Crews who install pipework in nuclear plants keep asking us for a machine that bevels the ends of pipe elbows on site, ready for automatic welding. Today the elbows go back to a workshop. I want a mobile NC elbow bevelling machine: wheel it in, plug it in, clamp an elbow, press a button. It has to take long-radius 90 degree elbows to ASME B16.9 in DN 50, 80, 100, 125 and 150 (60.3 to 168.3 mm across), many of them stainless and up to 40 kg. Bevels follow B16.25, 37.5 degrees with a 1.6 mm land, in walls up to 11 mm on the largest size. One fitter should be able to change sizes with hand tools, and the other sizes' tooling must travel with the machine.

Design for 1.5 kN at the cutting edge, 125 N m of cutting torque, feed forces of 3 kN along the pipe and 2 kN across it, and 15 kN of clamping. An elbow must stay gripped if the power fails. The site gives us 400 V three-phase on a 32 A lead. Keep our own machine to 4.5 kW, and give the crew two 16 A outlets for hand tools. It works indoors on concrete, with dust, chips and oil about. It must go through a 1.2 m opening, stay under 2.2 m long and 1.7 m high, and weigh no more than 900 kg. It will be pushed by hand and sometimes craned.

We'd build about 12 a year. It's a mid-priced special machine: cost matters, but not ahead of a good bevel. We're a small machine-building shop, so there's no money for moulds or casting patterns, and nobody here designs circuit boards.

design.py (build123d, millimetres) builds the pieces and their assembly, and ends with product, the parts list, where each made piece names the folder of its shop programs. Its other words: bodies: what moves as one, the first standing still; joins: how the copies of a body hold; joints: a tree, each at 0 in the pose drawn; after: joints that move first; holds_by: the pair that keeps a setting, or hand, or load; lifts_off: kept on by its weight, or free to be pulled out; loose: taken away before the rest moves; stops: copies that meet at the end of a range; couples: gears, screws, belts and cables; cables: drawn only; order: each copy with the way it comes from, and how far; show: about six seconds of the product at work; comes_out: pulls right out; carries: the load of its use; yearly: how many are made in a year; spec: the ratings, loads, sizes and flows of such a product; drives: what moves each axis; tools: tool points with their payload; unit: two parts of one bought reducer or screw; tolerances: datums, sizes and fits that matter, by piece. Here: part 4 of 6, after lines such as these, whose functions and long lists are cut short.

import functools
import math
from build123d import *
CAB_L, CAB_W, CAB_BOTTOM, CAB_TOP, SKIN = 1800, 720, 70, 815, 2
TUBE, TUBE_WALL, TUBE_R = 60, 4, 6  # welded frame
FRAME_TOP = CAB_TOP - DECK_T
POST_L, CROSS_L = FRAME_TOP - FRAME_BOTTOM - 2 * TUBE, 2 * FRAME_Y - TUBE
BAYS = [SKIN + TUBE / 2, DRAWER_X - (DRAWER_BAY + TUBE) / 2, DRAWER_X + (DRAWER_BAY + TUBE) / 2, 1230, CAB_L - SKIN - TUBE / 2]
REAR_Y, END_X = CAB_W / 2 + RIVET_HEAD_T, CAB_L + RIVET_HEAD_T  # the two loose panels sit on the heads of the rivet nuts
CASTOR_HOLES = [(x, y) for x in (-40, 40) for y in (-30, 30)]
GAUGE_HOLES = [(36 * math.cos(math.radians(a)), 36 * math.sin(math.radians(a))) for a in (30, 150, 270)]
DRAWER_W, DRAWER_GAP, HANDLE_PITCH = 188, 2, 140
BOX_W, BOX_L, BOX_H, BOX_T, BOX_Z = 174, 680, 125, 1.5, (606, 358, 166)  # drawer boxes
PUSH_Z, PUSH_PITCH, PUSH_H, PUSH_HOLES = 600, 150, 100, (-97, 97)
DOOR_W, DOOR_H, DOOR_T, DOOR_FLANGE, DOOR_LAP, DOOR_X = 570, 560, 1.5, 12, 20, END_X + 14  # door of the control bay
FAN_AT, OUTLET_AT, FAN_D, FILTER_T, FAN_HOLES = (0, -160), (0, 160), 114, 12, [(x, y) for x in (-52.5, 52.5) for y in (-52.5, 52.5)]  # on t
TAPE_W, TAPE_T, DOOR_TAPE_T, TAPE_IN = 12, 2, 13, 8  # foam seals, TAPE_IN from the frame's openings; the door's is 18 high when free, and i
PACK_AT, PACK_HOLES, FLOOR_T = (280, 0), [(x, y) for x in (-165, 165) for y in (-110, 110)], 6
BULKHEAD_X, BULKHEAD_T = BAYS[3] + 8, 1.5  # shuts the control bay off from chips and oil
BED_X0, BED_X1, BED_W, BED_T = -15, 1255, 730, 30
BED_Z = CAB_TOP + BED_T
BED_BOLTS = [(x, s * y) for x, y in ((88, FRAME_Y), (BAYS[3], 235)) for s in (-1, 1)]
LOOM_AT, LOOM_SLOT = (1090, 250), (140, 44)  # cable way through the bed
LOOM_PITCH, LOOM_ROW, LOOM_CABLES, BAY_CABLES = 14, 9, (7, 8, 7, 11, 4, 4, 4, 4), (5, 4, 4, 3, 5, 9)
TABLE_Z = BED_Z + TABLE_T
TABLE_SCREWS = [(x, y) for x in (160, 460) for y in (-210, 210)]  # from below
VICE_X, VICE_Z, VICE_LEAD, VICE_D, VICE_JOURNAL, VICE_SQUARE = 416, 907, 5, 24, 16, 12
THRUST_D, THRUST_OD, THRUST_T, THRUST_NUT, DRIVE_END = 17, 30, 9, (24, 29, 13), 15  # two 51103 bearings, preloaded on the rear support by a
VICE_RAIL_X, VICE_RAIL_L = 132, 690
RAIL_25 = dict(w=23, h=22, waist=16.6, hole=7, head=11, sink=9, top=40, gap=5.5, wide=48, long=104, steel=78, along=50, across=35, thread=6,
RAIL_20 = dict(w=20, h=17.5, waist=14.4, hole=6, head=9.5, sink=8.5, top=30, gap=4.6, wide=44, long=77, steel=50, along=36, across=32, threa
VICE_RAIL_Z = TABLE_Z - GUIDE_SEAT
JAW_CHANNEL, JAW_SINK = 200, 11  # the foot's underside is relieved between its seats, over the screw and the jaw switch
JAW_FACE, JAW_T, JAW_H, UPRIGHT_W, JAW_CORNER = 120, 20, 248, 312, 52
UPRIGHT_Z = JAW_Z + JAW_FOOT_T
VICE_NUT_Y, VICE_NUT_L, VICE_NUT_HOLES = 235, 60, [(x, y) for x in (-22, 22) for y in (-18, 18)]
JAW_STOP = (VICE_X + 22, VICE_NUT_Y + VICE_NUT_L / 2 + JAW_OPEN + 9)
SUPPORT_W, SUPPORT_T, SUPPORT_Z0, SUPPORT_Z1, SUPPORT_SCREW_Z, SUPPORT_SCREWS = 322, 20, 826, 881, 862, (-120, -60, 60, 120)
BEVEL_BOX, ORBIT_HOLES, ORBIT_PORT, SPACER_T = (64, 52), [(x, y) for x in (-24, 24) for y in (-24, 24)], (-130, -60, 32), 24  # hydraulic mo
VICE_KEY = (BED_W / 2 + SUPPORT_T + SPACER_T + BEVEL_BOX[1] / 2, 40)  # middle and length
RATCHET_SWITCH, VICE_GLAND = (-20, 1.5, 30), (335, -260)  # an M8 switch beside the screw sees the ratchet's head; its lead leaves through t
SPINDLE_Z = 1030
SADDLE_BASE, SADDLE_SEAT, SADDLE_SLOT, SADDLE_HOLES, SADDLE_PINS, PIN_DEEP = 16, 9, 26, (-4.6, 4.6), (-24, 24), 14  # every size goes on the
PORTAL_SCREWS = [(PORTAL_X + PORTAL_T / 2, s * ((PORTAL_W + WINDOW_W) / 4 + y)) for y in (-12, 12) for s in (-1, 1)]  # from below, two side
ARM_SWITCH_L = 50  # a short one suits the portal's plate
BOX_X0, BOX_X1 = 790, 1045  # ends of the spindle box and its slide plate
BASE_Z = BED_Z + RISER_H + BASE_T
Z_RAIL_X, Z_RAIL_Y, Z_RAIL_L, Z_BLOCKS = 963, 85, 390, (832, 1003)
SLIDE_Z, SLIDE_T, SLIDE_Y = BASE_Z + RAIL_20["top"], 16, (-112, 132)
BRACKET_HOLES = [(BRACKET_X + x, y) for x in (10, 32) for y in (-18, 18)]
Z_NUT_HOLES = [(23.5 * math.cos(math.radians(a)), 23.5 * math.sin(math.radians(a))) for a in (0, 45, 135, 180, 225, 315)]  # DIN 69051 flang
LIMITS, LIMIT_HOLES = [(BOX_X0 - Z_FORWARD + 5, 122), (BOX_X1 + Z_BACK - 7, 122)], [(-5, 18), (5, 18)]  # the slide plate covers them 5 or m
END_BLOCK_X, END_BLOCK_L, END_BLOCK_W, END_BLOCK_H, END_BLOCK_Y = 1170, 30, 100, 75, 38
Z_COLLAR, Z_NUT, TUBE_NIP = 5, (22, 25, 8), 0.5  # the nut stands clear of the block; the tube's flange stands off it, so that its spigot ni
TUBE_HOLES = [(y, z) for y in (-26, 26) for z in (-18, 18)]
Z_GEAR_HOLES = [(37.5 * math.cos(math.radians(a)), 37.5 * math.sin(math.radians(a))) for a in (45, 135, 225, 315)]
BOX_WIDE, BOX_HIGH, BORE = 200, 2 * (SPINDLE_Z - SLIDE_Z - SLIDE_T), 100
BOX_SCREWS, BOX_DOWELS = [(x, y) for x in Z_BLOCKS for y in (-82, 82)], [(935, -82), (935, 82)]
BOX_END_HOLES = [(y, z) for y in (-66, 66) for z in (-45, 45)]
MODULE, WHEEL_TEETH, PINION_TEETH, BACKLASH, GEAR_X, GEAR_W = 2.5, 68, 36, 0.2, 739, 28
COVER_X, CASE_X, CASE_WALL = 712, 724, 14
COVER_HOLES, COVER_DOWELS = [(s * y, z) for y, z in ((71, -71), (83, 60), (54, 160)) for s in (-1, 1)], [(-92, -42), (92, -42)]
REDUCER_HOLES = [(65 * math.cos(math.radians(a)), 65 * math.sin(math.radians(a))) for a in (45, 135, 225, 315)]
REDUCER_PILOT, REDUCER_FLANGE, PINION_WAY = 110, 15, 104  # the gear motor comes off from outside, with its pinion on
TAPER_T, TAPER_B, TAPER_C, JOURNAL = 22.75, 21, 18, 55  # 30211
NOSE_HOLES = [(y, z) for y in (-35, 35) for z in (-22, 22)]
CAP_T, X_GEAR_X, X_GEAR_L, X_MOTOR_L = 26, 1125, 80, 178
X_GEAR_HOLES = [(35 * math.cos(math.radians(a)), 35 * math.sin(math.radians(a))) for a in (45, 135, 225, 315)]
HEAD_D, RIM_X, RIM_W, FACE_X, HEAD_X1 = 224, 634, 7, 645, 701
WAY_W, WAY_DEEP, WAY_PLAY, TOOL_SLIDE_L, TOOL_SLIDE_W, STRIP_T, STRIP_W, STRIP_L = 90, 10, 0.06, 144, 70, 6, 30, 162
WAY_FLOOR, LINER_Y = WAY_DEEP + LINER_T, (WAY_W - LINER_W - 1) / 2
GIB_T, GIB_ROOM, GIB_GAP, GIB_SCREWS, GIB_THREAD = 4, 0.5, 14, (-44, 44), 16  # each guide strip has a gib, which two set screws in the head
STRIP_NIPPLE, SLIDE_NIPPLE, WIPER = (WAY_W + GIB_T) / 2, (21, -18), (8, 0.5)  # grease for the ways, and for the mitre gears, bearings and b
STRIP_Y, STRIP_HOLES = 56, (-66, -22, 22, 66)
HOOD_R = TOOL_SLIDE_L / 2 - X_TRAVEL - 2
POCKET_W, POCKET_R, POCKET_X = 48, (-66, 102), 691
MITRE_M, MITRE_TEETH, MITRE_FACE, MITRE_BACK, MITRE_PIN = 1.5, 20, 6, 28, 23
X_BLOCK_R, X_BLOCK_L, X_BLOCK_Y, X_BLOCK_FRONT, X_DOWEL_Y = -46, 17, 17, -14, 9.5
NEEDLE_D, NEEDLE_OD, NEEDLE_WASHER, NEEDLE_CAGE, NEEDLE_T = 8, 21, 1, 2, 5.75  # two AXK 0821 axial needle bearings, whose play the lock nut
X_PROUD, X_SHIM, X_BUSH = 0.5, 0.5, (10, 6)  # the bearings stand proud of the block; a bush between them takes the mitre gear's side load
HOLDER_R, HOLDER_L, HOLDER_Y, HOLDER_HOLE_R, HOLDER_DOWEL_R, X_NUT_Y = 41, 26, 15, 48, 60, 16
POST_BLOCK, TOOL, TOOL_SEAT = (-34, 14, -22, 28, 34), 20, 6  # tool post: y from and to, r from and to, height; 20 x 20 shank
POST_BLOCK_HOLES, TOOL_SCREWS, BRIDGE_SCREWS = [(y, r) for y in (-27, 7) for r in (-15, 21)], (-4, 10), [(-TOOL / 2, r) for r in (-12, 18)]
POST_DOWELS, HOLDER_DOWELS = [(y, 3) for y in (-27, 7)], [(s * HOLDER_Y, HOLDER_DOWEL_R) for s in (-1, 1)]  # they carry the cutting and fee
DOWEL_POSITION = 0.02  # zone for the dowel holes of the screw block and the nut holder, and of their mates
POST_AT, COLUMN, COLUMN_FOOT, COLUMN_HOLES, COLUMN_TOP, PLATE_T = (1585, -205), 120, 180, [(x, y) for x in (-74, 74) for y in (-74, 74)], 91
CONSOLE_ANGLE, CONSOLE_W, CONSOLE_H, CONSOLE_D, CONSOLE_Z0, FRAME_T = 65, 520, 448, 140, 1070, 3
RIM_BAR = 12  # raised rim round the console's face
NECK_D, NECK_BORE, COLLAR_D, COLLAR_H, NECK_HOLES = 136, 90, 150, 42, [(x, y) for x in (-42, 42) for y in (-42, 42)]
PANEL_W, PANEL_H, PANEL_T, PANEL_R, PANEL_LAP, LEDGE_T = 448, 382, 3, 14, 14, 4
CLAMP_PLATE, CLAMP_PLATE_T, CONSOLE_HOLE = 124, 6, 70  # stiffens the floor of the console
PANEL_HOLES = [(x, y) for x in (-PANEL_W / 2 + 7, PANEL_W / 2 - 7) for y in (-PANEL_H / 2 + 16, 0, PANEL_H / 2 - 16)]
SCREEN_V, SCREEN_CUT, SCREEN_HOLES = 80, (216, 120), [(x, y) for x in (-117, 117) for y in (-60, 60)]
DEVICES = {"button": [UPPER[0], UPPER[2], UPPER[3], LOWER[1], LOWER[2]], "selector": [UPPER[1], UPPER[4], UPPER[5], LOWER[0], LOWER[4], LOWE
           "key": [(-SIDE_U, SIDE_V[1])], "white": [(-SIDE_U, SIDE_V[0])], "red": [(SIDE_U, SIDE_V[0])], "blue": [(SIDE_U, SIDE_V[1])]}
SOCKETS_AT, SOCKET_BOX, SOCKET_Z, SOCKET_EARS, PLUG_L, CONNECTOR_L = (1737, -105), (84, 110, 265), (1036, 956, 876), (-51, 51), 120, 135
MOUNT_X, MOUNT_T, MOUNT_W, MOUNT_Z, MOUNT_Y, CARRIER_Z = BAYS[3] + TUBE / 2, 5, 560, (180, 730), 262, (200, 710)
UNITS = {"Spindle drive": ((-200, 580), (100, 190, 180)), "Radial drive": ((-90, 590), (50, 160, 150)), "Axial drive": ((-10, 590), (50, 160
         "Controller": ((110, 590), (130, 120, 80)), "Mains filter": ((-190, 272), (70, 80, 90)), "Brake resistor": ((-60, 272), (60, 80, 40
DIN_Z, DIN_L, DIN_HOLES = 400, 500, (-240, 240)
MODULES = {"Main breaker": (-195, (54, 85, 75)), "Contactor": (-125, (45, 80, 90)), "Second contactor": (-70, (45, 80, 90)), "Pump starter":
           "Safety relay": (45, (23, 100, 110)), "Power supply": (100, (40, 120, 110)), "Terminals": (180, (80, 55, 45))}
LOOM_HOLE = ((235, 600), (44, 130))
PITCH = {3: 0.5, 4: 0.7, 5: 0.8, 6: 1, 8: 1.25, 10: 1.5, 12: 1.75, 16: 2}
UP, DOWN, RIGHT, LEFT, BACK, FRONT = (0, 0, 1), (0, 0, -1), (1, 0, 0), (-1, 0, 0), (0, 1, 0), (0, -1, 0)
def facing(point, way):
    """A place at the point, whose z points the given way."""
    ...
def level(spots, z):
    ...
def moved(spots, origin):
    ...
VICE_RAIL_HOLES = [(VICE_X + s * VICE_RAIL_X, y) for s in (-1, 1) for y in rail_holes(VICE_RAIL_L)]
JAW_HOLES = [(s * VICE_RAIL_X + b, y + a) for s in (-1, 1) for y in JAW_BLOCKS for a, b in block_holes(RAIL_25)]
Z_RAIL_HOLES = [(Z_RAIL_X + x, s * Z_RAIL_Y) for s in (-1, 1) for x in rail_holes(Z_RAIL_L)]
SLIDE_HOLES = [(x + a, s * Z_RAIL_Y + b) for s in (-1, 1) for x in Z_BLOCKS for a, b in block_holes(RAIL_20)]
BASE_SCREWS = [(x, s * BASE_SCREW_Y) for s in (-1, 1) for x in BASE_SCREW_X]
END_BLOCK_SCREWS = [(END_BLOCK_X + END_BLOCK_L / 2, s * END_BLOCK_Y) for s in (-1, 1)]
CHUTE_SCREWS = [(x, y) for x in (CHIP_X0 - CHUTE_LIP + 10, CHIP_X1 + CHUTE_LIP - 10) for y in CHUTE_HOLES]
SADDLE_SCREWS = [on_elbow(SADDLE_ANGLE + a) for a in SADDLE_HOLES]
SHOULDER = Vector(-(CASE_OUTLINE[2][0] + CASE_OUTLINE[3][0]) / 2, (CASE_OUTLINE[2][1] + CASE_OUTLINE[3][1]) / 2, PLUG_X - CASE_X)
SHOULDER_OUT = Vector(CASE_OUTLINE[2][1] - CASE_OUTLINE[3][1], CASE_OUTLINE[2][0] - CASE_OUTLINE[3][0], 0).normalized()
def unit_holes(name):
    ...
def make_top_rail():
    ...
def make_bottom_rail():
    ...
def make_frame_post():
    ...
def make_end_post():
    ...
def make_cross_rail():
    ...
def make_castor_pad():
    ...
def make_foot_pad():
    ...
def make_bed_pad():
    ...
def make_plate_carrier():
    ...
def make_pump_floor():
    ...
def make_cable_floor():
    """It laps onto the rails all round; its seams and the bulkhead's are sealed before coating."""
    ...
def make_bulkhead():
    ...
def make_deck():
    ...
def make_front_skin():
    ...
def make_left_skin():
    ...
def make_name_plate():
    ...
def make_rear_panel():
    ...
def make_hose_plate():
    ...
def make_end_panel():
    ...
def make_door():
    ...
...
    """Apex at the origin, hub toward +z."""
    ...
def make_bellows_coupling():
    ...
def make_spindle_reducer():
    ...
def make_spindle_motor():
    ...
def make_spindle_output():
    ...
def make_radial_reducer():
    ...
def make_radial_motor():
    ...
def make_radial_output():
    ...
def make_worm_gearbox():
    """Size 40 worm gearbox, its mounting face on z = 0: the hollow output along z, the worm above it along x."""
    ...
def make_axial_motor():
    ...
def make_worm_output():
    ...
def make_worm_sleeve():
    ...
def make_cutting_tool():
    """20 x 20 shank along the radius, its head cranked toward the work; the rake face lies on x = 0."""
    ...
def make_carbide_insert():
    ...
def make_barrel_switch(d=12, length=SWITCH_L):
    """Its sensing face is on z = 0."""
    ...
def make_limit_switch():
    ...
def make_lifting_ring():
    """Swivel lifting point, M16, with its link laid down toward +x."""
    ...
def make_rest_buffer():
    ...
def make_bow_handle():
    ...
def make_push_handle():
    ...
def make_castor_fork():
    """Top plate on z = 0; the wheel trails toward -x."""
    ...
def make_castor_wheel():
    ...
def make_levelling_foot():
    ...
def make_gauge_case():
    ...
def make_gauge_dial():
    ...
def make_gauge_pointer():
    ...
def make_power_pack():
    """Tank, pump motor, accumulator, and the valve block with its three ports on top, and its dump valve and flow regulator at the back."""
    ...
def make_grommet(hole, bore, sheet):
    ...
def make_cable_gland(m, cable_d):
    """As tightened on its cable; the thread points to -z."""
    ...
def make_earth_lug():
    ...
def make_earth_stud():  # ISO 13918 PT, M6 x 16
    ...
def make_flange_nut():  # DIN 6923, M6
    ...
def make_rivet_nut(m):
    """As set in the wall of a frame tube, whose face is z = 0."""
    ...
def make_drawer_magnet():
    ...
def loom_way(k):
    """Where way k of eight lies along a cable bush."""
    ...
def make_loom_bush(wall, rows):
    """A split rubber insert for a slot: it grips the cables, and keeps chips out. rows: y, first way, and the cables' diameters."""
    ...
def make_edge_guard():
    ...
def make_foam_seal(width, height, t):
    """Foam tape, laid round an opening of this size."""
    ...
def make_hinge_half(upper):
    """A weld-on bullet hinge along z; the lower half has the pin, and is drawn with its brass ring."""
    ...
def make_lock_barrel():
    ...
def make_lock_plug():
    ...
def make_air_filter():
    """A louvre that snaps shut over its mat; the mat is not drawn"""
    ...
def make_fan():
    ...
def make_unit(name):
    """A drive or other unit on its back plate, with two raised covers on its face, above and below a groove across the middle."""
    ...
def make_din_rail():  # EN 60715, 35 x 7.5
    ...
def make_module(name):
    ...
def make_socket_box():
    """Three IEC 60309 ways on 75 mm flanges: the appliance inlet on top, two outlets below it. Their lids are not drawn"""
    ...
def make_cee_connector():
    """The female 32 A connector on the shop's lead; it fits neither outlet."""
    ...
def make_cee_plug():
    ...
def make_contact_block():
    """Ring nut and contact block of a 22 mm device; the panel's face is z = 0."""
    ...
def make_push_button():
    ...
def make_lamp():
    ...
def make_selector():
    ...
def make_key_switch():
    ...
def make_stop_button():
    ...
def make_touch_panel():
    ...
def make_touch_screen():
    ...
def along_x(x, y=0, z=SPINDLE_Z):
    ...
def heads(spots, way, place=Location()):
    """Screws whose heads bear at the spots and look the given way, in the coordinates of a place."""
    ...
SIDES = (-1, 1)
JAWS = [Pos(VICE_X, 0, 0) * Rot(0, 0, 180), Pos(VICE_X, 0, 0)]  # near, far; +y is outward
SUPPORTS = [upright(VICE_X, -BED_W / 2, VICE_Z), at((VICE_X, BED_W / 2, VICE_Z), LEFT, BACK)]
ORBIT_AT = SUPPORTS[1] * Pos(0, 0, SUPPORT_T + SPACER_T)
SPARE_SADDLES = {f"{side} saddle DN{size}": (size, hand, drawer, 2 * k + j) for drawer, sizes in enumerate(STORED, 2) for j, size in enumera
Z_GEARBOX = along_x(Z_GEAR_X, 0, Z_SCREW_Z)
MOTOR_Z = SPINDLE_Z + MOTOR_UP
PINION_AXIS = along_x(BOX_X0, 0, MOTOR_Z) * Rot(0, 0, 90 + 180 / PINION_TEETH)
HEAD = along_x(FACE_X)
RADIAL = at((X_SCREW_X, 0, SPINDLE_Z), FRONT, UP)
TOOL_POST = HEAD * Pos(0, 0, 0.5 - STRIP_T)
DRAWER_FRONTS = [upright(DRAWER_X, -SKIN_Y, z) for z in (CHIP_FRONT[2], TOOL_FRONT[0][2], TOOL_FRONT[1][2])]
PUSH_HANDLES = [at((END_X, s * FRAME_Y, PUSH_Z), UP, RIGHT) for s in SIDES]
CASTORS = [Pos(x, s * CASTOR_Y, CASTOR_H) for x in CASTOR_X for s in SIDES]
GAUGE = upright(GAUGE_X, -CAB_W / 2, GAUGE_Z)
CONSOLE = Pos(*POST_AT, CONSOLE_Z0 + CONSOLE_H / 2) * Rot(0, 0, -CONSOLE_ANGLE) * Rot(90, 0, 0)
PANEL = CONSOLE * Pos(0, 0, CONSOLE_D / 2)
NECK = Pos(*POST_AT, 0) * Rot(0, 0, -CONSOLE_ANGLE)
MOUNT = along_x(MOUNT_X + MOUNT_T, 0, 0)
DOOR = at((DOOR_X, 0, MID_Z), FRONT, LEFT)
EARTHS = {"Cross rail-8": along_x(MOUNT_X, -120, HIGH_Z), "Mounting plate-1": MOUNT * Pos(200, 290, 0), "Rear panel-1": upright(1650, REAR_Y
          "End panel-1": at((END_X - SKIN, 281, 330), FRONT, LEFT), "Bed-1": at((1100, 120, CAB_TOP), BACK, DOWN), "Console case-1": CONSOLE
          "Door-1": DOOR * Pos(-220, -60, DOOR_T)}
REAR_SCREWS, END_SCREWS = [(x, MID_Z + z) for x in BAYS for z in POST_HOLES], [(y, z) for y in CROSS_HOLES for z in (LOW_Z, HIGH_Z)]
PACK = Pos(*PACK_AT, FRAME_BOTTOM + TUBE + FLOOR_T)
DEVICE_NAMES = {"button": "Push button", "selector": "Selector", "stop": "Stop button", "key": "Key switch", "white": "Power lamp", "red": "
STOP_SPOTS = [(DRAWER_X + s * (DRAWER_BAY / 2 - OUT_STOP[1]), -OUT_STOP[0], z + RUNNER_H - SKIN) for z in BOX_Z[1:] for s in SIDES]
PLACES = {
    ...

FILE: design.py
    "Radial shim": [RADIAL * Pos(0, 0, X_BLOCK_R + X_BLOCK_L + X_PROUD)],
    "Block dowel": [HEAD * Pos(s * X_DOWEL_Y, X_BLOCK_R + X_BLOCK_L / 2, POCKET_X - FACE_X - 5) for s in SIDES],
    "Slide dowel": [TOOL_POST * Pos(*p, -7) for p in POST_DOWELS] + [HEAD * Pos(*p, WAY_DEEP - 9) for p in HOLDER_DOWELS],
    "Radial lock nut": [RADIAL * facing((0, 0, X_BLOCK_R - X_PROUD), DOWN)],
    "Tool slide": [HEAD],
    "Way liner": [HEAD * Rot(0, 0, a) * Pos(LINER_Y, 0, WAY_DEEP) for a in (0, 180)],
    "Felt wiper": [HEAD * Rot(0, 0, a) * Pos(0, HOOD_R, -STRIP_T) for a in (0, 180)],
    "Grease nipple": heads([(s * STRIP_NIPPLE, 0, -STRIP_T) for s in SIDES], DOWN, HEAD) + heads([(*SLIDE_NIPPLE, 0)], DOWN, TOOL_POST),
    "Guide strip": [HEAD * Rot(0, 0, a) * Pos(STRIP_Y, 0, -STRIP_T) for a in (0, 180)],

    "Chip hood": [HEAD * Rot(0, 0, a) * Pos(0, 0, -STRIP_T - BOX_T) for a in (0, 180)],
    "Tool post": [TOOL_POST], "Cutting tool": [TOOL_POST], "Carbide insert": [TOOL_POST],
    "Post foot": [Pos(*POST_AT, CAB_TOP)],
    "Post tube": [Pos(*POST_AT, (CAB_TOP + PLATE_T + COLUMN_TOP) / 2)],
    "Post cap": [Pos(*POST_AT, COLUMN_TOP)],
    "Post neck": [NECK * Pos(0, 0, COLUMN_TOP + PLATE_T)],
    "Console case": [CONSOLE * Pos(0, 0, -CONSOLE_D / 2)],
    "Console frame": [PANEL * Pos(0, 0, -FRAME_T)],
    "Console rim": [PANEL * Pos(0, s * (CONSOLE_H - RIM_BAR) / 2, 0) for s in SIDES],
    "Console side rim": [PANEL * Pos(s * (CONSOLE_W - RIM_BAR) / 2, 0, 0) * Rot(0, 0, 90) for s in SIDES],
    "Clamp plate": [NECK * Pos(0, 0, CONSOLE_Z0 + SKIN)],
    "Panel ledge": [PANEL * Pos(0, 0, -FRAME_T - LEDGE_T)],
    "Console panel": [PANEL * Pos(0, 0, -PANEL_T)],
    "Touch panel": [PANEL * Pos(0, SCREEN_V, 0)], "Touch screen": [PANEL * Pos(0, SCREEN_V, 0)],
    **{DEVICE_NAMES[kind] + tail: [PANEL * Pos(*p, 0) for p in spots] for kind, spots in DEVICES.items() for tail in ("", " block")},
    "Socket box": [Pos(*SOCKETS_AT, CAB_TOP)],
    **{name: [facing((SOCKETS_AT[0], SOCKETS_AT[1] - SOCKET_BOX[1] / 2 - 10, z), FRONT) for z in heights] for name, heights in (("CEE connector", SOCKET_Z[:1]), ("CEE plug", SOCKET_Z[1:]))},
}
HANDLE_SPOTS = [(s * HANDLE_PITCH / 2, 0, 0) for s in SIDES]
STRIP_SPOTS = lambda rows, z: [(s * STRIP_Y, r, z) for s in SIDES for r in rows]
# Cap screws are of class 12.9. Every screw and nut on the head, the spindle, its gears, the torque tube, the stop arm and the power pack is set with medium thread-locking compound
SCREWS = {
    "Castor screw": ("ISO4762 M8x12", [h for p in CASTORS for h in heads(level(CASTOR_HOLES, -4), DOWN, p)]),
    "Pack screw": ("ISO4762 M6x12", heads(level(PACK_HOLES, 5), UP, PACK)),
    "Gauge screw": ("ISO7380 M3x8", heads(level(GAUGE_HOLES, 1.5), UP, GAUGE)),
    "Rear panel screw": ("ISO7380 M6x16", heads([(x, REAR_Y, z) for x, z in REAR_SCREWS], BACK)),
    "End panel screw": ("ISO7380 M6x16", heads([(END_X, *p) for p in END_SCREWS], RIGHT)),
    "Handle screw": ("ISO7380 M6x12", [h for p in DRAWER_FRONTS for h in heads(HANDLE_SPOTS, DOWN, p)]),
    "Push handle screw": ("ISO7380 M8x25", [h for p in PUSH_HANDLES for h in heads([(x, 0, 4) for x in PUSH_HOLES], UP, p)]),
    "Fan screw": ("ISO7380 M4x25", heads(level(moved(FAN_HOLES, FAN_AT) + moved(FAN_HOLES, OUTLET_AT), -FILTER_T), DOWN, DOOR)),
    "Stop screw": ("ISO7380 M5x12", heads(STOP_SPOTS, UP)),
    "Mounting screw": ("ISO4762 M8x16", heads([(s * MOUNT_Y, z, 0) for s in SIDES for z in CARRIER_Z], UP, MOUNT)),
    "Unit screw": ("ISO7380 M5x8", heads([(*p, 3) for name in UNITS for p in moved(unit_holes(name), UNITS[name][0])] + [(y, DIN_Z, 1) for y in DIN_HOLES], UP, MOUNT)),
    "Bed bolt": ("ISO4017 M10x40", heads(level(BED_BOLTS, BED_Z), UP)),
    "Chute screw": ("ISO7380 M5x10", heads(level(CHUTE_SCREWS, CAB_TOP - BOX_T), DOWN)),
    "Table screw": ("ISO4762 M12x50", heads(level(TABLE_SCREWS, CAB_TOP), DOWN)),
    "Portal screw": ("ISO4762 M12x50", heads(level(PORTAL_SCREWS, CAB_TOP), DOWN)),
    "Vice rail screw": ("ISO4762 M6x25", heads(level(VICE_RAIL_HOLES, VICE_RAIL_Z + RAIL_25["h"] - RAIL_25["sink"]), UP)),
    "Jaw stop": ("ISO4762 M12x16", heads([(JAW_STOP[0], s * JAW_STOP[1], TABLE_Z) for s in SIDES], UP)),
    "Support screw": ("ISO4762 M10x25", [h for p in SUPPORTS for h in heads([(x, SUPPORT_SCREW_Z - VICE_Z, SUPPORT_T - 11) for x in SUPPORT_SCREWS], UP, p)]),
    "Vice motor screw": ("ISO4762 M6x90", heads(level(ORBIT_HOLES, BEVEL_BOX[1]), UP, ORBIT_AT)),
    "Jaw screw": ("ISO4762 M6x20", [h for jaw in JAWS for h in heads(level(JAW_HOLES, UPRIGHT_Z - JAW_SINK), UP, jaw)]),
    "Vice nut screw": ("ISO4762 M8x25", [h for jaw in JAWS for h in heads(level(moved(VICE_NUT_HOLES, (0, VICE_NUT_Y)), UPRIGHT_Z - 9), UP, jaw)]),
    "Saddle screw": ("ISO4762 M12x25", [facing((x, s * (JAW_FACE - SADDLE_SEAT), z), (0, -s, 0)) for s in SIDES for x, z in SADDLE_SCREWS]),
    "Base screw": ("ISO4762 M10x80", heads(level(BASE_SCREWS, BASE_Z - 11), UP)),
    "Slide rail screw": ("ISO4762 M5x20", heads(level(Z_RAIL_HOLES, BASE_Z + RAIL_20["h"] - RAIL_20["sink"]), UP)),
    "Limit screw": ("ISO4762 M3x16", heads(level([p for spot in LIMITS for p in moved(LIMIT_HOLES, spot)], BASE_Z + 10), UP)),
    "Slide screw": ("ISO4762 M5x16", heads(level(SLIDE_HOLES, SLIDE_Z + SLIDE_T - 5.5), UP)),
    "Bracket screw": ("ISO4762 M8x20", heads(level(BRACKET_HOLES, SLIDE_Z + SLIDE_T - 8.5), UP)),
    "Axial nut screw": ("ISO4762 M6x20", heads(level(Z_NUT_HOLES, 10), UP, PLACES["Axial nut"][0])),
    "End block screw": ("ISO4762 M10x80", heads(level(END_BLOCK_SCREWS, BED_Z + END_BLOCK_H - 11), UP)),
    "Tube screw": ("ISO4762 M5x40", heads(level(TUBE_HOLES, 0), DOWN, PLACES["End block"][0])),
    "Gearbox screw": ("ISO4762 M6x20", heads(level(Z_GEAR_HOLES, -12), DOWN, Z_GEARBOX)),
    "Box screw": ("ISO4762 M10x120", heads(level(BOX_SCREWS, SPINDLE_Z + BOX_HIGH / 2 - 17), UP)),
    "Case screw": ("ISO4762 M8x30", heads(level(BOX_END_HOLES, -CASE_WALL), DOWN, along_x(BOX_X0))),
    "Reducer screw": ("ISO4762 M8x30", heads(level(REDUCER_HOLES, REDUCER_FLANGE), UP, along_x(BOX_X0, 0, MOTOR_Z))),
    "Pinion screw": ("ISO4762 M8x20", heads([(0, 0, GEAR_X - BOX_X0 - 3)], DOWN, PINION_AXIS)),
    "Cover screw": ("ISO4762 M6x25", heads(level(COVER_HOLES, 0), DOWN, along_x(COVER_X))),
    "Grease plug": ("ISO7380 M8x10", heads([SHOULDER], SHOULDER_OUT, along_x(CASE_X))),
    "Cap screw": ("ISO4762 M8x40", heads(level(BOX_END_HOLES, CAP_T), UP, along_x(BOX_X1))),
    "Radial drive screw": ("ISO4762 M5x70", heads(level(X_GEAR_HOLES, 8), UP, along_x(X_GEAR_X))),
    "Head screw": ("ISO4762 M10x40", heads(level(NOSE_HOLES, WAY_FLOOR + 12), DOWN, HEAD)),
    "Gib screw": ("ISO4026 M5x12", [HEAD * facing((s * (WAY_W / 2 + GIB_T + 12), r, WAY_FLOOR / 2), (s, 0, 0)) for s in SIDES for r in GIB_SCREWS]),
    "Block screw": ("ISO4762 M5x30", heads([(s * X_BLOCK_Y, X_BLOCK_FRONT + 7.5, X_BLOCK_R + X_BLOCK_L / 2) for s in SIDES], FRONT, RADIAL)),
    "Radial nut screw": ("ISO4762 M4x16", heads([(s * X_NUT_Y, 0, HOLDER_R + HOLDER_L + 8) for s in SIDES], UP, RADIAL)),
    "Holder screw": ("ISO4762 M6x16", heads([(s * HOLDER_Y, HOLDER_HOLE_R, 7) for s in SIDES], DOWN, TOOL_POST)),
    "Strip screw": ("ISO4762 M6x16", heads(STRIP_SPOTS(STRIP_HOLES[1:3], -STRIP_T) + STRIP_SPOTS(STRIP_HOLES[::3], -STRIP_T - BOX_T), DOWN, HEAD)),
    "Tool post screw": ("ISO4762 M6x35", heads(level(POST_BLOCK_HOLES, 11 - POST_BLOCK[4]), DOWN, TOOL_POST)),
    "Tool screw": ("ISO4026 M8x12", heads([(12, r, -TOOL_SEAT - TOOL / 2) for r in TOOL_SCREWS], RIGHT, TOOL_POST)),
    "Bridge screw": ("ISO4026 M8x8", heads(level(BRIDGE_SCREWS, -TOOL_SEAT - TOOL - 8), DOWN, TOOL_POST)),
    "Post screw": ("ISO4762 M10x25", heads(level(moved(COLUMN_HOLES, POST_AT), CAB_TOP + PLATE_T), UP)),
    "Console screw": ("ISO4762 M8x20", heads(level(NECK_HOLES, CONSOLE_Z0 + SKIN + CLAMP_PLATE_T), UP, NECK)),
    "Panel screw": ("ISO7380 M4x8", heads(level(PANEL_HOLES, 0), UP, PANEL)),
    "Screen screw": ("ISO7380 M4x8", heads(level(moved(SCREEN_HOLES, (0, SCREEN_V)), -PANEL_T), DOWN, PANEL)),
    "Socket box screw": ("ISO4762 M6x16", heads([(SOCKETS_AT[0] + x, SOCKETS_AT[1], CAB_TOP + 5) for x in SOCKET_EARS], UP)),
}
PLACES.update({name: places for name, (_, places) in SCREWS.items()})


def placed(name, piece):
    return [place * piece for place in PLACES[name]]


def screws(name):
    return placed(name, make_screw(SCREWS[name][0]))


if __name__ == "__main__":
    assembly = Compound(children=[
        *placed("Top rail", make_top_rail()),  # Top rail
        *placed("Bottom rail", make_bottom_rail()),  # Bottom rail
        *placed("Frame post", make_frame_post()),  # Frame post
        *placed("End post", make_end_post()),  # End post
        *placed("Cross rail", make_cross_rail()),  # Cross rail
        *placed("Castor pad", make_castor_pad()),  # Castor pad
        *placed("Foot pad", make_foot_pad()),  # Foot pad
        *placed("Bed pad", make_bed_pad()),  # Bed pad
        *placed("Plate carrier", make_plate_carrier()),  # Plate carrier
        *placed("Pump floor", make_pump_floor()),  # Pump floor
        *placed("Cable floor", make_cable_floor()),  # Cable floor
        *placed("Deck", make_deck()),  # Deck
        *placed("Bulkhead", make_bulkhead()),  # Bulkhead
        *placed("Bulkhead bush", make_loom_bush(BULKHEAD_T, [(LOOM_ROW, 0, LOOM_CABLES), (-LOOM_ROW, 2, BAY_CABLES)])),  # Bulkhead bush
        *placed("Front skin", make_front_skin()),  # Front skin
        *placed("Left skin", make_left_skin()),  # Left skin
        *placed("Name plate", make_name_plate()),  # Name plate
        *placed("Rear panel", make_rear_panel()),  # Rear panel
        *placed("Hose plate", make_hose_plate()),  # Hose plate
        *placed("End panel", make_end_panel()),  # End panel
        *placed("Rear seal tape", make_foam_seal(BAYS[4] - BAYS[3] - TUBE + 2 * TAPE_IN, POST_L + 2 * TAPE_IN, TAPE_T)),  # Rear seal tape
        *placed("End seal tape", make_foam_seal(CROSS_L + 2 * TAPE_IN, POST_L + 2 * TAPE_IN, TAPE_T)),  # End seal tape
        *placed("Door", make_door()),  # Door
        *placed("Door seal", make_foam_seal(DOOR_W - 2 * DOOR_LAP + 6, DOOR_H - 2 * DOOR_LAP + 6, DOOR_TAPE_T)),  # Door seal
        *placed("Lower hinge half", make_hinge_half(False)),  # Lower hinge half
        *placed("Upper hinge half", make_hinge_half(True)),  # Upper hinge half
        *placed("Lock barrel", make_lock_barrel()),  # Lock barrel
        *placed("Lock plug", make_lock_plug()),  # Lock plug
        *placed("Lock nut", make_hex_nut(19, 22, 3)),  # Lock nut
        *placed("Air filter", make_air_filter()),  # Air filter
        *placed("Filter nut", make_hex_nut(4, 7, 3.2)),  # Filter nut
        *placed("Panel rivet nut", make_rivet_nut(6)),  # Panel rivet nut
        *placed("Handle rivet nut", make_rivet_nut(8)),  # Handle rivet nut
        *placed("Drawer magnet", make_drawer_magnet()),  # Drawer magnet
        *placed("Drawer runner", make_drawer_runner()),  # Drawer runner
        *placed("Stop nut", make_hex_nut(5, 8, 4.7)),  # Stop nut
        *placed("Drawer box", make_drawer_box()),  # Drawer box
        *placed("Drawer back", make_drawer_back()),  # Drawer back
        *placed("Chip drawer front", make_chip_drawer_front()),  # Chip drawer front
        *placed("Tool drawer front", make_tool_drawer_front()),  # Tool drawer front
        *placed("Bow handle", make_bow_handle()),  # Bow handle
        *placed("Push handle", make_push_handle()),  # Push handle
        *placed("Castor fork", make_castor_fork()),  # Castor fork
        *placed("Castor wheel", make_castor_wheel()),  # Castor wheel
        *placed("Levelling foot", make_levelling_foot()),  # Levelling foot
        *placed("Foot nut", make_hex_nut(16, 24, 14.8)),  # Foot nut
        *placed("Gauge case", make_gauge_case()),  # Gauge case
        *placed("Gauge dial", make_gauge_dial()),  # Gauge dial
        *placed("Gauge pointer", make_gauge_pointer()),  # Gauge pointer
        *placed("Gauge nut", make_hex_nut(3, 5.5, 2.4)),  # Gauge nut
        *placed("Power pack", make_power_pack()),  # Power pack
        *placed("Hose grommet", make_grommet(25, 19, SKIN)),  # Hose grommet
        *placed("Deck gland", make_cable_gland(20, 7)),  # Deck gland
        *placed("Feed gland", make_cable_gland(20, 13)),  # Feed gland
        *placed("Vice gland", make_cable_gland(12, 4)),  # Vice gland
        *placed("Earth stud", make_earth_stud()),  # Earth stud
        *placed("Earth lug", make_earth_lug()),  # Earth lug
        *placed("Earth nut", make_flange_nut()),  # Earth nut
        *placed("Loom bush", make_loom_bush(BED_T, [(0, 0, LOOM_CABLES)])),  # Loom bush
        *placed("Edge guard", make_edge_guard()),  # Edge guard
        *placed("Fan", make_fan()),  # Fan
        *placed("Mounting plate", make_mounting_plate()),  # Mounting plate
        *placed("DIN rail", make_din_rail()),  # DIN rail
        *placed("Spindle drive", make_unit("Spindle drive")),  # Spindle drive
        *placed("Radial drive", make_unit("Radial drive")),  # Radial drive
        *placed("Axial drive", make_unit("Axial drive")),  # Axial drive
        *placed("Controller", make_unit("Controller")),  # Controller
        *placed("Mains filter", make_unit("Mains filter")),  # Mains filter
        *placed("Brake resistor", make_unit("Brake resistor")),  # Brake resistor
        *placed("Main breaker", make_module("Main breaker")),  # Main breaker
        *placed("Contactor", make_module("Contactor")),  # Contactor
        *placed("Second contactor", make_module("Second contactor")),  # Second contactor
        *placed("Pump starter", make_module("Pump starter")),  # Pump starter
        *placed("Safety relay", make_module("Safety relay")),  # Safety relay
        *placed("Power supply", make_module("Power supply")),  # Power supply
        *placed("Terminals", make_module("Terminals")),  # Terminals
        *placed("Bed", make_bed()),  # Bed
        *placed("Chute side", make_chute_side()),  # Chute side
        *placed("Lifting ring", make_lifting_ring()),  # Lifting ring
        *placed("Vice plate", make_vice_plate()),  # Vice plate
        *placed("Table dowel", make_dowel(10, 30)),  # Table dowel
        *placed("Rest buffer", make_rest_buffer()),  # Rest buffer
        *placed("Vice rail", make_rail(RAIL_25, VICE_RAIL_L)),  # Vice rail
        *placed("Vice block", make_rail_block(RAIL_25)),  # Vice block
        *placed("Vice block caps", make_block_caps(RAIL_25)),  # Vice block caps
        *placed("Vice screw", make_vice_screw()),  # Vice screw
        *placed("Right-hand nut", make_vice_nut()),  # Right-hand nut
        *placed("Left-hand nut", make_vice_nut()),  # Left-hand nut
        *placed("Vice nut dowel", make_dowel(10, 30)),  # Vice nut dowel
        *placed("Front support", make_front_support()),  # Front support
        *placed("Rear support", make_rear_support()),  # Rear support
        *placed("Support bush", make_flanged_bush()),  # Support bush
        *placed("Rear bush", make_ring(THRUST_D, THRUST_D + 2, 10)),  # Rear bush
        *placed("Thrust housing washer", make_thrust_washer(False)),  # Thrust housing washer
        *placed("Thrust shaft washer", make_thrust_washer(True)),  # Thrust shaft washer
        *placed("Vice lock nut", make_shaft_nut(THRUST_D, *THRUST_NUT)),  # Vice lock nut
        *placed("Motor spacer", make_motor_spacer()),  # Motor spacer
        *placed("Vice key", make_key(5, 5, VICE_KEY[1])),  # Vice key
        *placed("Vice motor", make_orbit_motor()),  # Vice motor
        *placed("Vice motor output", make_orbit_output()),  # Vice motor output
        *placed("Ratchet socket", make_ratchet_socket()),  # Ratchet socket
        *placed("Ratchet knob", make_ratchet_knob()),  # Ratchet knob
        *placed("Ratchet lever", make_ratchet_lever()),  # Ratchet lever
        *placed("Ratchet grip", make_ratchet_grip()),  # Ratchet grip
        *placed("Ratchet switch", make_barrel_switch(8, RATCHET_SWITCH[2])),  # Ratchet switch
        *placed("Ratchet switch nut", make_hex_nut(8, 13, 4)),  # Ratchet switch nut
        *placed("Jaw switch", make_barrel_switch()),  # Jaw switch
        *placed("Arm switch", make_barrel_switch(12, ARM_SWITCH_L)),  # Arm switch
        *placed("Switch nut", make_hex_nut(12, 18, 6)),  # Switch nut
        *placed("Jaw foot", make_jaw_foot()),  # Jaw foot
        *placed("Jaw upright", make_jaw_upright()),  # Jaw upright
        *placed("Far jaw upright", make_jaw_upright(far=True)),  # Far jaw upright
        *placed("Jaw gusset", make_jaw_gusset()),  # Jaw gusset
        *placed("Saddle", make_saddle()),  # Saddle
        *placed("Saddle dowel", make_locating_pin()),  # Saddle dowel
        *placed("Saddle diamond pin", make_locating_pin(diamond=True)),  # Saddle diamond pin
        *placed("Near saddle DN125", make_saddle(125, -1)),  # Near saddle DN125
        *placed("Far saddle DN125", make_saddle(125, 1)),  # Far saddle DN125
        *placed("Near saddle DN100", make_saddle(100, -1)),  # Near saddle DN100
        *placed("Far saddle DN100", make_saddle(100, 1)),  # Far saddle DN100
        *placed("Near saddle DN80", make_saddle(80, -1)),  # Near saddle DN80
        *placed("Far saddle DN80", make_saddle(80, 1)),  # Far saddle DN80
        *placed("Near saddle DN50", make_saddle(50, -1)),  # Near saddle DN50
        *placed("Far saddle DN50", make_saddle(50, 1)),  # Far saddle DN50
        *placed("Portal", make_portal()),  # Portal
        *placed("Stop arm", make_stop_arm()),  # Stop arm
        *placed("Arm screw", make_shoulder_screw()),  # Arm screw
        *placed("Arm pin", make_dowel(10, 50)),  # Arm pin
        *placed("Riser", make_riser()),  # Riser
        *placed("Rail plate", make_rail_plate()),  # Rail plate
        *placed("Base dowel", make_dowel(10, 90)),  # Base dowel
        *placed("Slide rail", make_rail(RAIL_20, Z_RAIL_L)),  # Slide rail
        *placed("Slide block", make_rail_block(RAIL_20)),  # Slide block
        *placed("Slide block caps", make_block_caps(RAIL_20)),  # Slide block caps
        *placed("Limit switch", make_limit_switch()),  # Limit switch
        *placed("Slide plate", make_slide_plate()),  # Slide plate
        *placed("Nut bracket", make_nut_bracket()),  # Nut bracket
        *placed("Axial screw", make_axial_screw()),  # Axial screw
        *placed("Axial nut", make_ball_nut(20, 36, 51, 58, 44, 10, Z_NUT_HOLES, 6)),  # Axial nut
        *placed("End block", make_end_block()),  # End block
        *placed("Axial bearing inner", make_bearing_ring(15, 32, 9, True)),  # Axial bearing inner
        *placed("Axial bearing outer", make_bearing_ring(15, 32, 9, False)),  # Axial bearing outer
        *placed("Axial collar", make_ring(15.05, 20, Z_COLLAR)),  # Axial collar
        *placed("Axial lock nut", make_shaft_nut(15, *Z_NUT)),  # Axial lock nut
        *placed("Torque tube", make_torque_tube()),  # Torque tube
        *placed("Axial key", make_step_key()),  # Axial key
        *placed("Worm gearbox", make_worm_gearbox()),  # Worm gearbox
        *placed("Axial motor", make_axial_motor()),  # Axial motor
        *placed("Worm output", make_worm_output()),  # Worm output
        *placed("Worm sleeve", make_worm_sleeve()),  # Worm sleeve
        *placed("Spindle box", make_spindle_box()),  # Spindle box
        *placed("Box dowel", make_dowel(8, 30)),  # Box dowel
        *placed("Cup spacer", make_cup_spacer()),  # Cup spacer
        *placed("Bearing cup", make_taper_cup()),  # Bearing cup
        *placed("Bearing cone", make_taper_cone()),  # Bearing cone
        *placed("Cup ring", make_cup_ring()),  # Cup ring
        *placed("Gear case", make_gear_case()),  # Gear case
        *placed("Gear cover", make_gear_cover()),  # Gear cover
        *placed("Cover dowel", make_dowel(6, 20)),  # Cover dowel
        *placed("Front seal", make_lip_seal(70, 90, 10)),  # Front seal
        *placed("Rear seal", make_lip_seal(50, 72, 8)),  # Rear seal
        *placed("Spindle", make_spindle()),  # Spindle
        *placed("Wheel key", make_key(16, 10, 25, square_end=True)),  # Wheel key
        *placed("Spindle wheel", make_spindle_wheel()),  # Spindle wheel
        *placed("Wheel spacer", make_wheel_spacer()),  # Wheel spacer
        *placed("Spindle nut", make_slotted_nut(JOURNAL, 75, 11)),  # Spindle nut
        *placed("Index switch", make_barrel_switch()),  # Index switch
        *placed("Spindle reducer", make_spindle_reducer()),  # Spindle reducer
        *placed("Spindle motor", make_spindle_motor()),  # Spindle motor
        *placed("Reducer shaft", make_spindle_output()),  # Reducer shaft
        *placed("Pinion key", make_key(8, 7, 25)),  # Pinion key
        *placed("Pinion", make_pinion()),  # Pinion
        *placed("Pinion washer", make_pinion_washer()),  # Pinion washer
        *placed("Rear cap", make_rear_cap()),  # Rear cap
        *placed("Coupling housing", make_coupling_housing()),  # Coupling housing
        *placed("Feed shaft", make_feed_shaft()),  # Feed shaft
        *placed("Feed bearing inner", make_bearing_ring(17, 35, 10, True)),  # Feed bearing inner
        *placed("Feed bearing outer", make_bearing_ring(17, 35, 10, False)),  # Feed bearing outer
        *placed("Feed circlip", make_external_circlip_ring()),  # Feed circlip
        *placed("Feed coupling", make_bellows_coupling()),  # Feed coupling
        *placed("Radial reducer", make_radial_reducer()),  # Radial reducer

        *placed("Radial reducer shaft", make_radial_output()),  # Radial reducer shaft
        *placed("Radial motor", make_radial_motor()),  # Radial motor
        *placed("Head", make_head()),  # Head
        *placed("Nose dowel", make_dowel(6, 14)),  # Nose dowel
        *placed("Mitre gear", make_mitre_gear()),  # Mitre gear
        *placed("Mitre pin", make_spring_pin()),  # Mitre pin
        *placed("Radial screw", make_radial_screw()),  # Radial screw
        *placed("Radial nut", make_ball_nut(12, 22, 35, 42, 26, 8, [(-X_NUT_Y, 0), (X_NUT_Y, 0)], 4)),  # Radial nut
        *placed("Nut holder", make_nut_holder()),  # Nut holder
        *placed("Screw block", make_screw_block()),  # Screw block
        *placed("Radial bearing inner", make_needle_washer(True)),  # Radial bearing inner
        *placed("Radial bearing outer", make_needle_washer(False)),  # Radial bearing outer
        *placed("Radial bush", make_ring(NEEDLE_D, *X_BUSH)),  # Radial bush
        *placed("Radial shim", make_ring(8.1, 14, X_SHIM)),  # Radial shim
        *placed("Block dowel", make_dowel(6, 10)),  # Block dowel
        *placed("Slide dowel", make_dowel(8, 16)),  # Slide dowel
        *placed("Radial lock nut", make_lock_nut()),  # Radial lock nut
        *placed("Tool slide", make_tool_slide()),  # Tool slide
        *placed("Way liner", make_way_liner()),  # Way liner
        *placed("Guide strip", make_guide_strip()),  # Guide strip
        *placed("Chip hood", make_chip_hood()),  # Chip hood
        *placed("Felt wiper", make_felt_wiper()),  # Felt wiper
        *placed("Grease nipple", make_grease_nipple()),  # Grease nipple
        *placed("Tool post", make_tool_post()),  # Tool post
        *placed("Cutting tool", make_cutting_tool()),  # Cutting tool
        *placed("Carbide insert", make_carbide_insert()),  # Carbide insert
        *placed("Post foot", make_post_foot()),  # Post foot
        *placed("Post tube", make_post_tube()),  # Post tube
        *placed("Post cap", make_post_cap()),  # Post cap
        *placed("Post neck", make_post_neck()),  # Post neck
        *placed("Console case", make_console_case()),  # Console case
        *placed("Clamp plate", make_clamp_plate()),  # Clamp plate
        *placed("Console frame", make_console_frame()),  # Console frame
        *placed("Console rim", make_console_rim(CONSOLE_W)),  # Console rim
        *placed("Console side rim", make_console_rim(CONSOLE_H - 2 * RIM_BAR)),  # Console side rim
        *placed("Panel ledge", make_panel_ledge()),  # Panel ledge
        *placed("Console panel", make_console_panel()),  # Console panel
        *placed("Touch panel", make_touch_panel()),  # Touch panel
        *placed("Touch screen", make_touch_screen()),  # Touch screen
        *placed("Push button", make_push_button()),  # Push button
        *placed("Push button block", make_contact_block()),  # Push button block
        *placed("Selector", make_selector()),  # Selector
        *placed("Selector block", make_contact_block()),  # Selector block
        *placed("Stop button", make_stop_button()),  # Stop button
        *placed("Stop button block", make_contact_block()),  # Stop button block
        *placed("Key switch", make_key_switch()),  # Key switch
        *placed("Key switch block", make_contact_block()),  # Key switch block
        *placed("Power lamp", make_lamp()),  # Power lamp
        *placed("Power lamp block", make_contact_block()),  # Power lamp block
        *placed("Fault lamp", make_lamp()),  # Fault lamp
        *placed("Fault lamp block", make_contact_block()),  # Fault lamp block
        *placed("Ready lamp", make_lamp()),  # Ready lamp
        *placed("Ready lamp block", make_contact_block()),  # Ready lamp block
        *placed("Socket box", make_socket_box()),  # Socket box
        *placed("CEE connector", make_cee_connector()),  # CEE connector
        *placed("CEE plug", make_cee_plug()),  # CEE plug
        *screws("Castor screw"),  # Castor screw
        *screws("Pack screw"),  # Pack screw
        *screws("Gauge screw"),  # Gauge screw
        *screws("Rear panel screw"),  # Rear panel screw
        *screws("End panel screw"),  # End panel screw
        *screws("Handle screw"),  # Handle screw
        *screws("Push handle screw"),  # Push handle screw
        *screws("Fan screw"),  # Fan screw
        *screws("Stop screw"),  # Stop screw
        *screws("Mounting screw"),  # Mounting screw
        *screws("Unit screw"),  # Unit screw
        *screws("Bed bolt"),  # Bed bolt
        *screws("Chute screw"),  # Chute screw
        *screws("Table screw"),  # Table screw
        *screws("Portal screw"),  # Portal screw
        *screws("Vice rail screw"),  # Vice rail screw
        *screws("Jaw stop"),  # Jaw stop
        *screws("Support screw"),  # Support screw
        *screws("Vice motor screw"),  # Vice motor screw
        *screws("Jaw screw"),  # Jaw screw
        *screws("Vice nut screw"),  # Vice nut screw
        *screws("Saddle screw"),  # Saddle screw
        *screws("Base screw"),  # Base screw
        *screws("Slide rail screw"),  # Slide rail screw
        *screws("Limit screw"),  # Limit screw
        *screws("Slide screw"),  # Slide screw
        *screws("Bracket screw"),  # Bracket screw
        *screws("Axial nut screw"),  # Axial nut screw
        *screws("End block screw"),  # End block screw
        *screws("Tube screw"),  # Tube screw
        *screws("Gearbox screw"),  # Gearbox screw
        *screws("Box screw"),  # Box screw
        *screws("Case screw"),  # Case screw
        *screws("Reducer screw"),  # Reducer screw
        *screws("Pinion screw"),  # Pinion screw
        *screws("Cover screw"),  # Cover screw
        *screws("Grease plug"),  # Grease plug
        *screws("Cap screw"),  # Cap screw
        *screws("Radial drive screw"),  # Radial drive screw
        *screws("Head screw"),  # Head screw
        *screws("Gib screw"),  # Gib screw
        *screws("Block screw"),  # Block screw
        *screws("Radial nut screw"),  # Radial nut screw
        *screws("Holder screw"),  # Holder screw
        *screws("Strip screw"),  # Strip screw
        *screws("Tool post screw"),  # Tool post screw
        *screws("Tool screw"),  # Tool screw
        *screws("Bridge screw"),  # Bridge screw
        *screws("Post screw"),  # Post screw
        *screws("Console screw"),  # Console screw
        *screws("Panel screw"),  # Panel screw
        *screws("Screen screw"),  # Screen screw
        *screws("Socket box screw"),  # Socket box screw
    ])


# ================================================================ The product
def n(name, *numbers):
    """The copies of a piece: those numbered, or all."""
    return [f"{name}-{k}" for k in numbers or range(1, len(PLACES[name]) + 1)]


def every(*names):
    return [copy for name in names for copy in n(name)]


def span(name, first, last):
    return n(name, *range(first, last + 1))


def made(material, finish, *names, **more):
    return {name: {"folder": name.lower().replace(" ", "_"), "material": material, "finish": finish, **more} for name in names}


def bought(title, material, finish, grams, **more):
    return {"bought": title, "material": material, "finish": finish, "grams": grams, **more}


def thread(d, start, end, male=False, pitch=None):
    return {"male": male, "d": d, "pitch": pitch or PITCH[d], "from": list(start), "to": list(end)}


def tapped(spots, d, z0, z1):
    return [thread(d, (*p, z0), (*p, z1)) for p in spots]


def put(copies, way=UP, travel=200, **more):
    return {"put": copies, "from": list(way), "travel": travel, **more}


def put_by(copies, *moves):
    return {"put": copies, "path": [list(m) for m in moves]}


def group(name, *steps):
    return {"group": name, "steps": [{"put": steps[0]}, *steps[1:]]}


def point(place, *spot):
    return tuple((place * Pos(*spot)).position)


def cable(d, *corners, finish="black rubber", moving=0, on="carriage", radius=None):
    """A cable along the corners, rounded at each; the first `moving` corners ride on a moving body."""
    spots, through = [Vector(c) for c in corners], []
    legs = [b - a for a, b in zip(spots, spots[1:])]
    ways = [leg.normalized() for leg in legs]
    body = lambda k: on if k < moving else "frame"
    through.append((body(0), spots[0], ways[0]))
    for k in range(1, len(spots) - 1):
        room = min(legs[k - 1].length * (0.95 if k == 1 else 0.48), legs[k].length * (0.95 if k == len(legs) - 1 else 0.48))
        cut = min((radius or 5 * d) * math.tan(math.radians(ways[k - 1].get_angle(ways[k])) / 2), room)
        through += [(body(k), spots[k] - ways[k - 1] * cut, ways[k - 1]), (body(k), spots[k] + ways[k] * cut, ways[k])]
    through.append((body(len(spots) - 1), spots[-1], ways[-1]))
    return {"d": d, "finish": finish, "through": [[b, [round(v, 1) for v in p], [round(v, 3) for v in w]] for b, p, w in through]}


def terminal(name, side, y=0):
    """A socket on a unit of the control bay: side 1 is its upper row, -1 its lower."""
    if name in UNITS:
        (u, v), (_, h, depth) = UNITS[name]
        return point(MOUNT, u + y, v + side * h / 4, depth)
    u, (_, h, depth) = MODULES[name]
    return point(MOUNT, u + y, DIN_Z + side * 3 * h / 8, depth - 15)


def lane(x, *ends):
    """The way from a socket out to the wiring lane at x, and back to the next socket."""
    return [ends[0], *[(x, *e[1:]) for e in ends], ends[-1]]


def to_unit(x, end):
    return [(x, *end[1:]), end]


def from_bed(k, x, end):
    """Through way k of the bed's bush and of the bulkhead's, to a socket."""
    slot_x, y, z = LOOM_AT[0] + loom_way(k), LOOM_HOLE[0][0] - LOOM_ROW, LOOM_HOLE[0][1] + loom_way(k)
    return [(slot_x, LOOM_AT[1], BED_Z + 90), (slot_x, LOOM_AT[1], BED_Z - 70), (slot_x, y, z), (x, y, z), *to_unit(x, end)]


def from_console(start, spot, x, end):
    """From the back of a device, down the post, to a socket."""
    u, v, depth = start
    return [point(PANEL, u, v, -depth), point(PANEL, u, v, -100), point(NECK, *spot, CONSOLE_Z0 + 45), point(NECK, *spot, FRAME_TOP - 60), *to_unit(x, end)]


def from_bay(k, start_x, x, end):
    """Between the drawers and through way k of the bulkhead's second row, to a socket."""
    y, z = LOOM_HOLE[0][0] + LOOM_ROW, LOOM_HOLE[0][1] + loom_way(k)
    return [(start_x, y, z), (x, y, z), *to_unit(x, end)]


def earth_wire(copy, corners, x, y, **more):
    """From the lug on a piece's stud, along the corners, to an earth terminal."""
    return cable(4, point(EARTHS[copy], 0, -23, 4.2), point(EARTHS[copy], 0, -50, 4.2), *corners, *to_unit(x, terminal("Terminals", -1, y)), finish=EARTH_WIRE, **more)


def earthing(k, way):
    """The lug and the nut on stud k."""
    return [put(n(name, k), way, 40) for name in ("Earth lug", "Earth nut")]


STEEL, GREY, OCHRE, BRIGHT, BLACK = "mild steel S235", "#c9cdc6 paint", "#c58c1e paint", "bright steel", "blackened steel"
VICE_GUIDE, SLIDE_GUIDE = "profile rail and carriage 25, long, 690 long, 32.7 kN", "profile rail and carriage 20, standard, 390 long, 17.8 kN"
LEAD_SCREW, Z_BALL, X_BALL = "lead screw Tr 24 x 5, right and left hand, 42CrMo4, ends machined, with a timed pair of bronze block nuts", "ball screw and nut 20 x 5, ends machined, 15.2 kN", "ball screw and nut 12 x 4, end machined, 8.8 kN"
C_DRIVE = "servo gear motor 130 frame, 400 V 2.6 kW 10 N m 2500 rpm, absolute encoder, planetary reducer 7:1"
X_DRIVE = "servo gear motor 60 frame, 230 V 600 W 1.9 N m 3000 rpm, absolute encoder, planetary reducer 3:1"
Z_DRIVE = "servo gear motor 230 V 400 W 1.27 N m 3000 rpm, absolute encoder, worm gearbox size 40, 5:1, bore 18 with reducing sleeve to 14"
ORBIT, RATCHET_NAME, CASTOR = "hydraulic orbit motor 50 cm3 with 1:1 bevel box and hollow output 15, 67 N m at 105 bar", "reversible slip-on ratchet handle 250 long, 12 square", "low machine castor 65, cast polyamide wheel, 500 kg"
TAPER, GAUGE_NAME, TOOL_NAME = "taper roller bearing 30211, 55 x 100 x 22.75", "panel pressure gauge 63 with front flange, 0 to 160 bar, G1/4", "turning tool 20 x 20 with 55 degree carbide insert"
SCREEN, SOCKETS = "touch panel 10 inch, 24 V 8 W", "CEE socket combination 400 V: 32 A appliance inlet with its connector, isolator, two 16 A outlets on RCBOs with their plugs"
THRUST, HINGE, CAM_LOCK = "axial ball bearing 51103, 17 x 30 x 9, 11.4 kN", "weld-on hinge 12 x 60 with brass ring, 30 kg a pair", "quarter-turn cam lock 19 x 16, cam 35"
DEVICE_KINDS = {"Push button": ("industrial push button 22 mm, momentary, 1 NO", "#2fb457 plastic"), "Selector": ("panel selector switch 22 mm, 3 positions, 2 NO", "black plastic"),
                "Stop button": ("red mushroom stop switch for a 22 mm hole, latching, two NC contacts, 24 V", "#d8281e plastic"), "Key switch": ("key selector switch 22 mm, 1 NO", "chrome"),
                "Power lamp": ("signal lamp 22 mm, white, 24 V", "white plastic"), "Fault lamp": ("signal lamp 22 mm, red, 24 V", "#d01818 plastic"), "Ready lamp": ("signal lamp 22 mm, blue, 24 V", "#2a7ad8 plastic")}
ELECTRICS = {"Spindle drive": ("servo drive 400 V 3 kW, 8 A, 24 A peak, safe torque off", 3200), "Radial drive": ("servo drive 230 V 750 W, 5 A, 15 A peak, safe torque off", 1200),
             "Axial drive": ("servo drive 230 V 400 W, 3 A, 9 A peak, safe torque off", 1100), "Controller": ("motion controller 3 axes, EtherCAT, 32 inputs, 16 outputs, 24 V 15 W", 700),
             "Mains filter": ("mains filter 400 V 16 A, 3 phases and neutral", 1100), "Brake resistor": ("brake resistor 60 ohm 300 W", 500), "Main breaker": ("circuit breaker 3 poles and neutral, C16", 450),
             "Contactor": ("contactor 4 poles 18 A, coil 24 V", 480), "Second contactor": ("contactor 4 poles 18 A, coil 24 V, second channel", 480), "Pump starter": ("motor starter 400 V 2 A with short-circuit and overload trips, coil 24 V", 600),
             "Safety relay": ("programmable safety relay 24 V, 8 inputs, 4 outputs with delay", 250), "Power supply": ("DIN rail power supply 230 V to 24 V 120 W", 600), "Terminals": ("terminal blocks 2.5 mm2, 16 ways with earth", 200)}
BALL_BEARINGS = {"Axial bearing": ("angular contact ball bearing 7002, 15 x 32 x 9", 30), "Feed bearing": ("deep groove ball bearing 6003-2RS C3, 17 x 35 x 10", 39)}
NEEDLE = "axial needle bearing AXK 0821 with AS and LS washers, 8 x 21 x 5.75, 7.8 kN"
EARTH_WIRE = "green-yellow plastic"
PANEL_WAY = tuple(round(v, 4) for v in Vector(point(PANEL, 0, 0, 1)) - Vector(point(PANEL, 0, 0, 0)))
BEHIND_PANEL = tuple(-v for v in PANEL_WAY)
SHOULDER_WAY = (0, round(SHOULDER_OUT.X, 4), round(SHOULDER_OUT.Y, 4))
PIN_WAY = (round(math.sin(math.pi / MITRE_TEETH), 4), round(-math.cos(math.pi / MITRE_TEETH), 4), 0)
KEY_WAY = tuple(round(v, 4) for v in Vector(point(PINION_AXIS, 1, 0, 0)) - Vector(point(PINION_AXIS, 0, 0, 0)))


def dowel_holes(spots):
    """Two holes close together, reamed in one set-up on the mill; the spots lie on their axes."""
    return {"features": [{"at": list(spot), "size": "H7", "position": DOWEL_POSITION} for spot in spots]}


def jaw_copies(k):
    return (n("Jaw foot", k) + n(UPRIGHTS[k - 1]) + n("Jaw gusset", 2 * k - 1, 2 * k) + n("Saddle", k) + n("Saddle screw", 2 * k - 1, 2 * k) + n(("Right-hand nut", "Left-hand nut")[k - 1])
            + span("Vice block", 4 * k - 3, 4 * k) + span("Vice block caps", 4 * k - 3, 4 * k) + span("Jaw screw", 16 * k - 15, 16 * k) + span("Vice nut screw", 4 * k - 3, 4 * k)
            + n("Vice nut dowel", 2 * k - 1, 2 * k) + n("Saddle dowel", k) + n("Saddle diamond pin", k))


def spares_in(k):
    return every(*[name for name, spare in SPARE_SADDLES.items() if spare[2] == k])


def drawer_front_copy(k):
    return ["Chip drawer front-1", "Tool drawer front-1", "Tool drawer front-2"][k - 1]


def blocks_on(name, k, way, travel):
    """A guide block with its two end caps, run onto its rail."""
    return put(n(name, k) + n(name + " caps", k), way, travel)


DRAWERS, UPRIGHTS = ("chip drawer", "upper tool drawer", "lower tool drawer"), ("Jaw upright", "Far jaw upright")
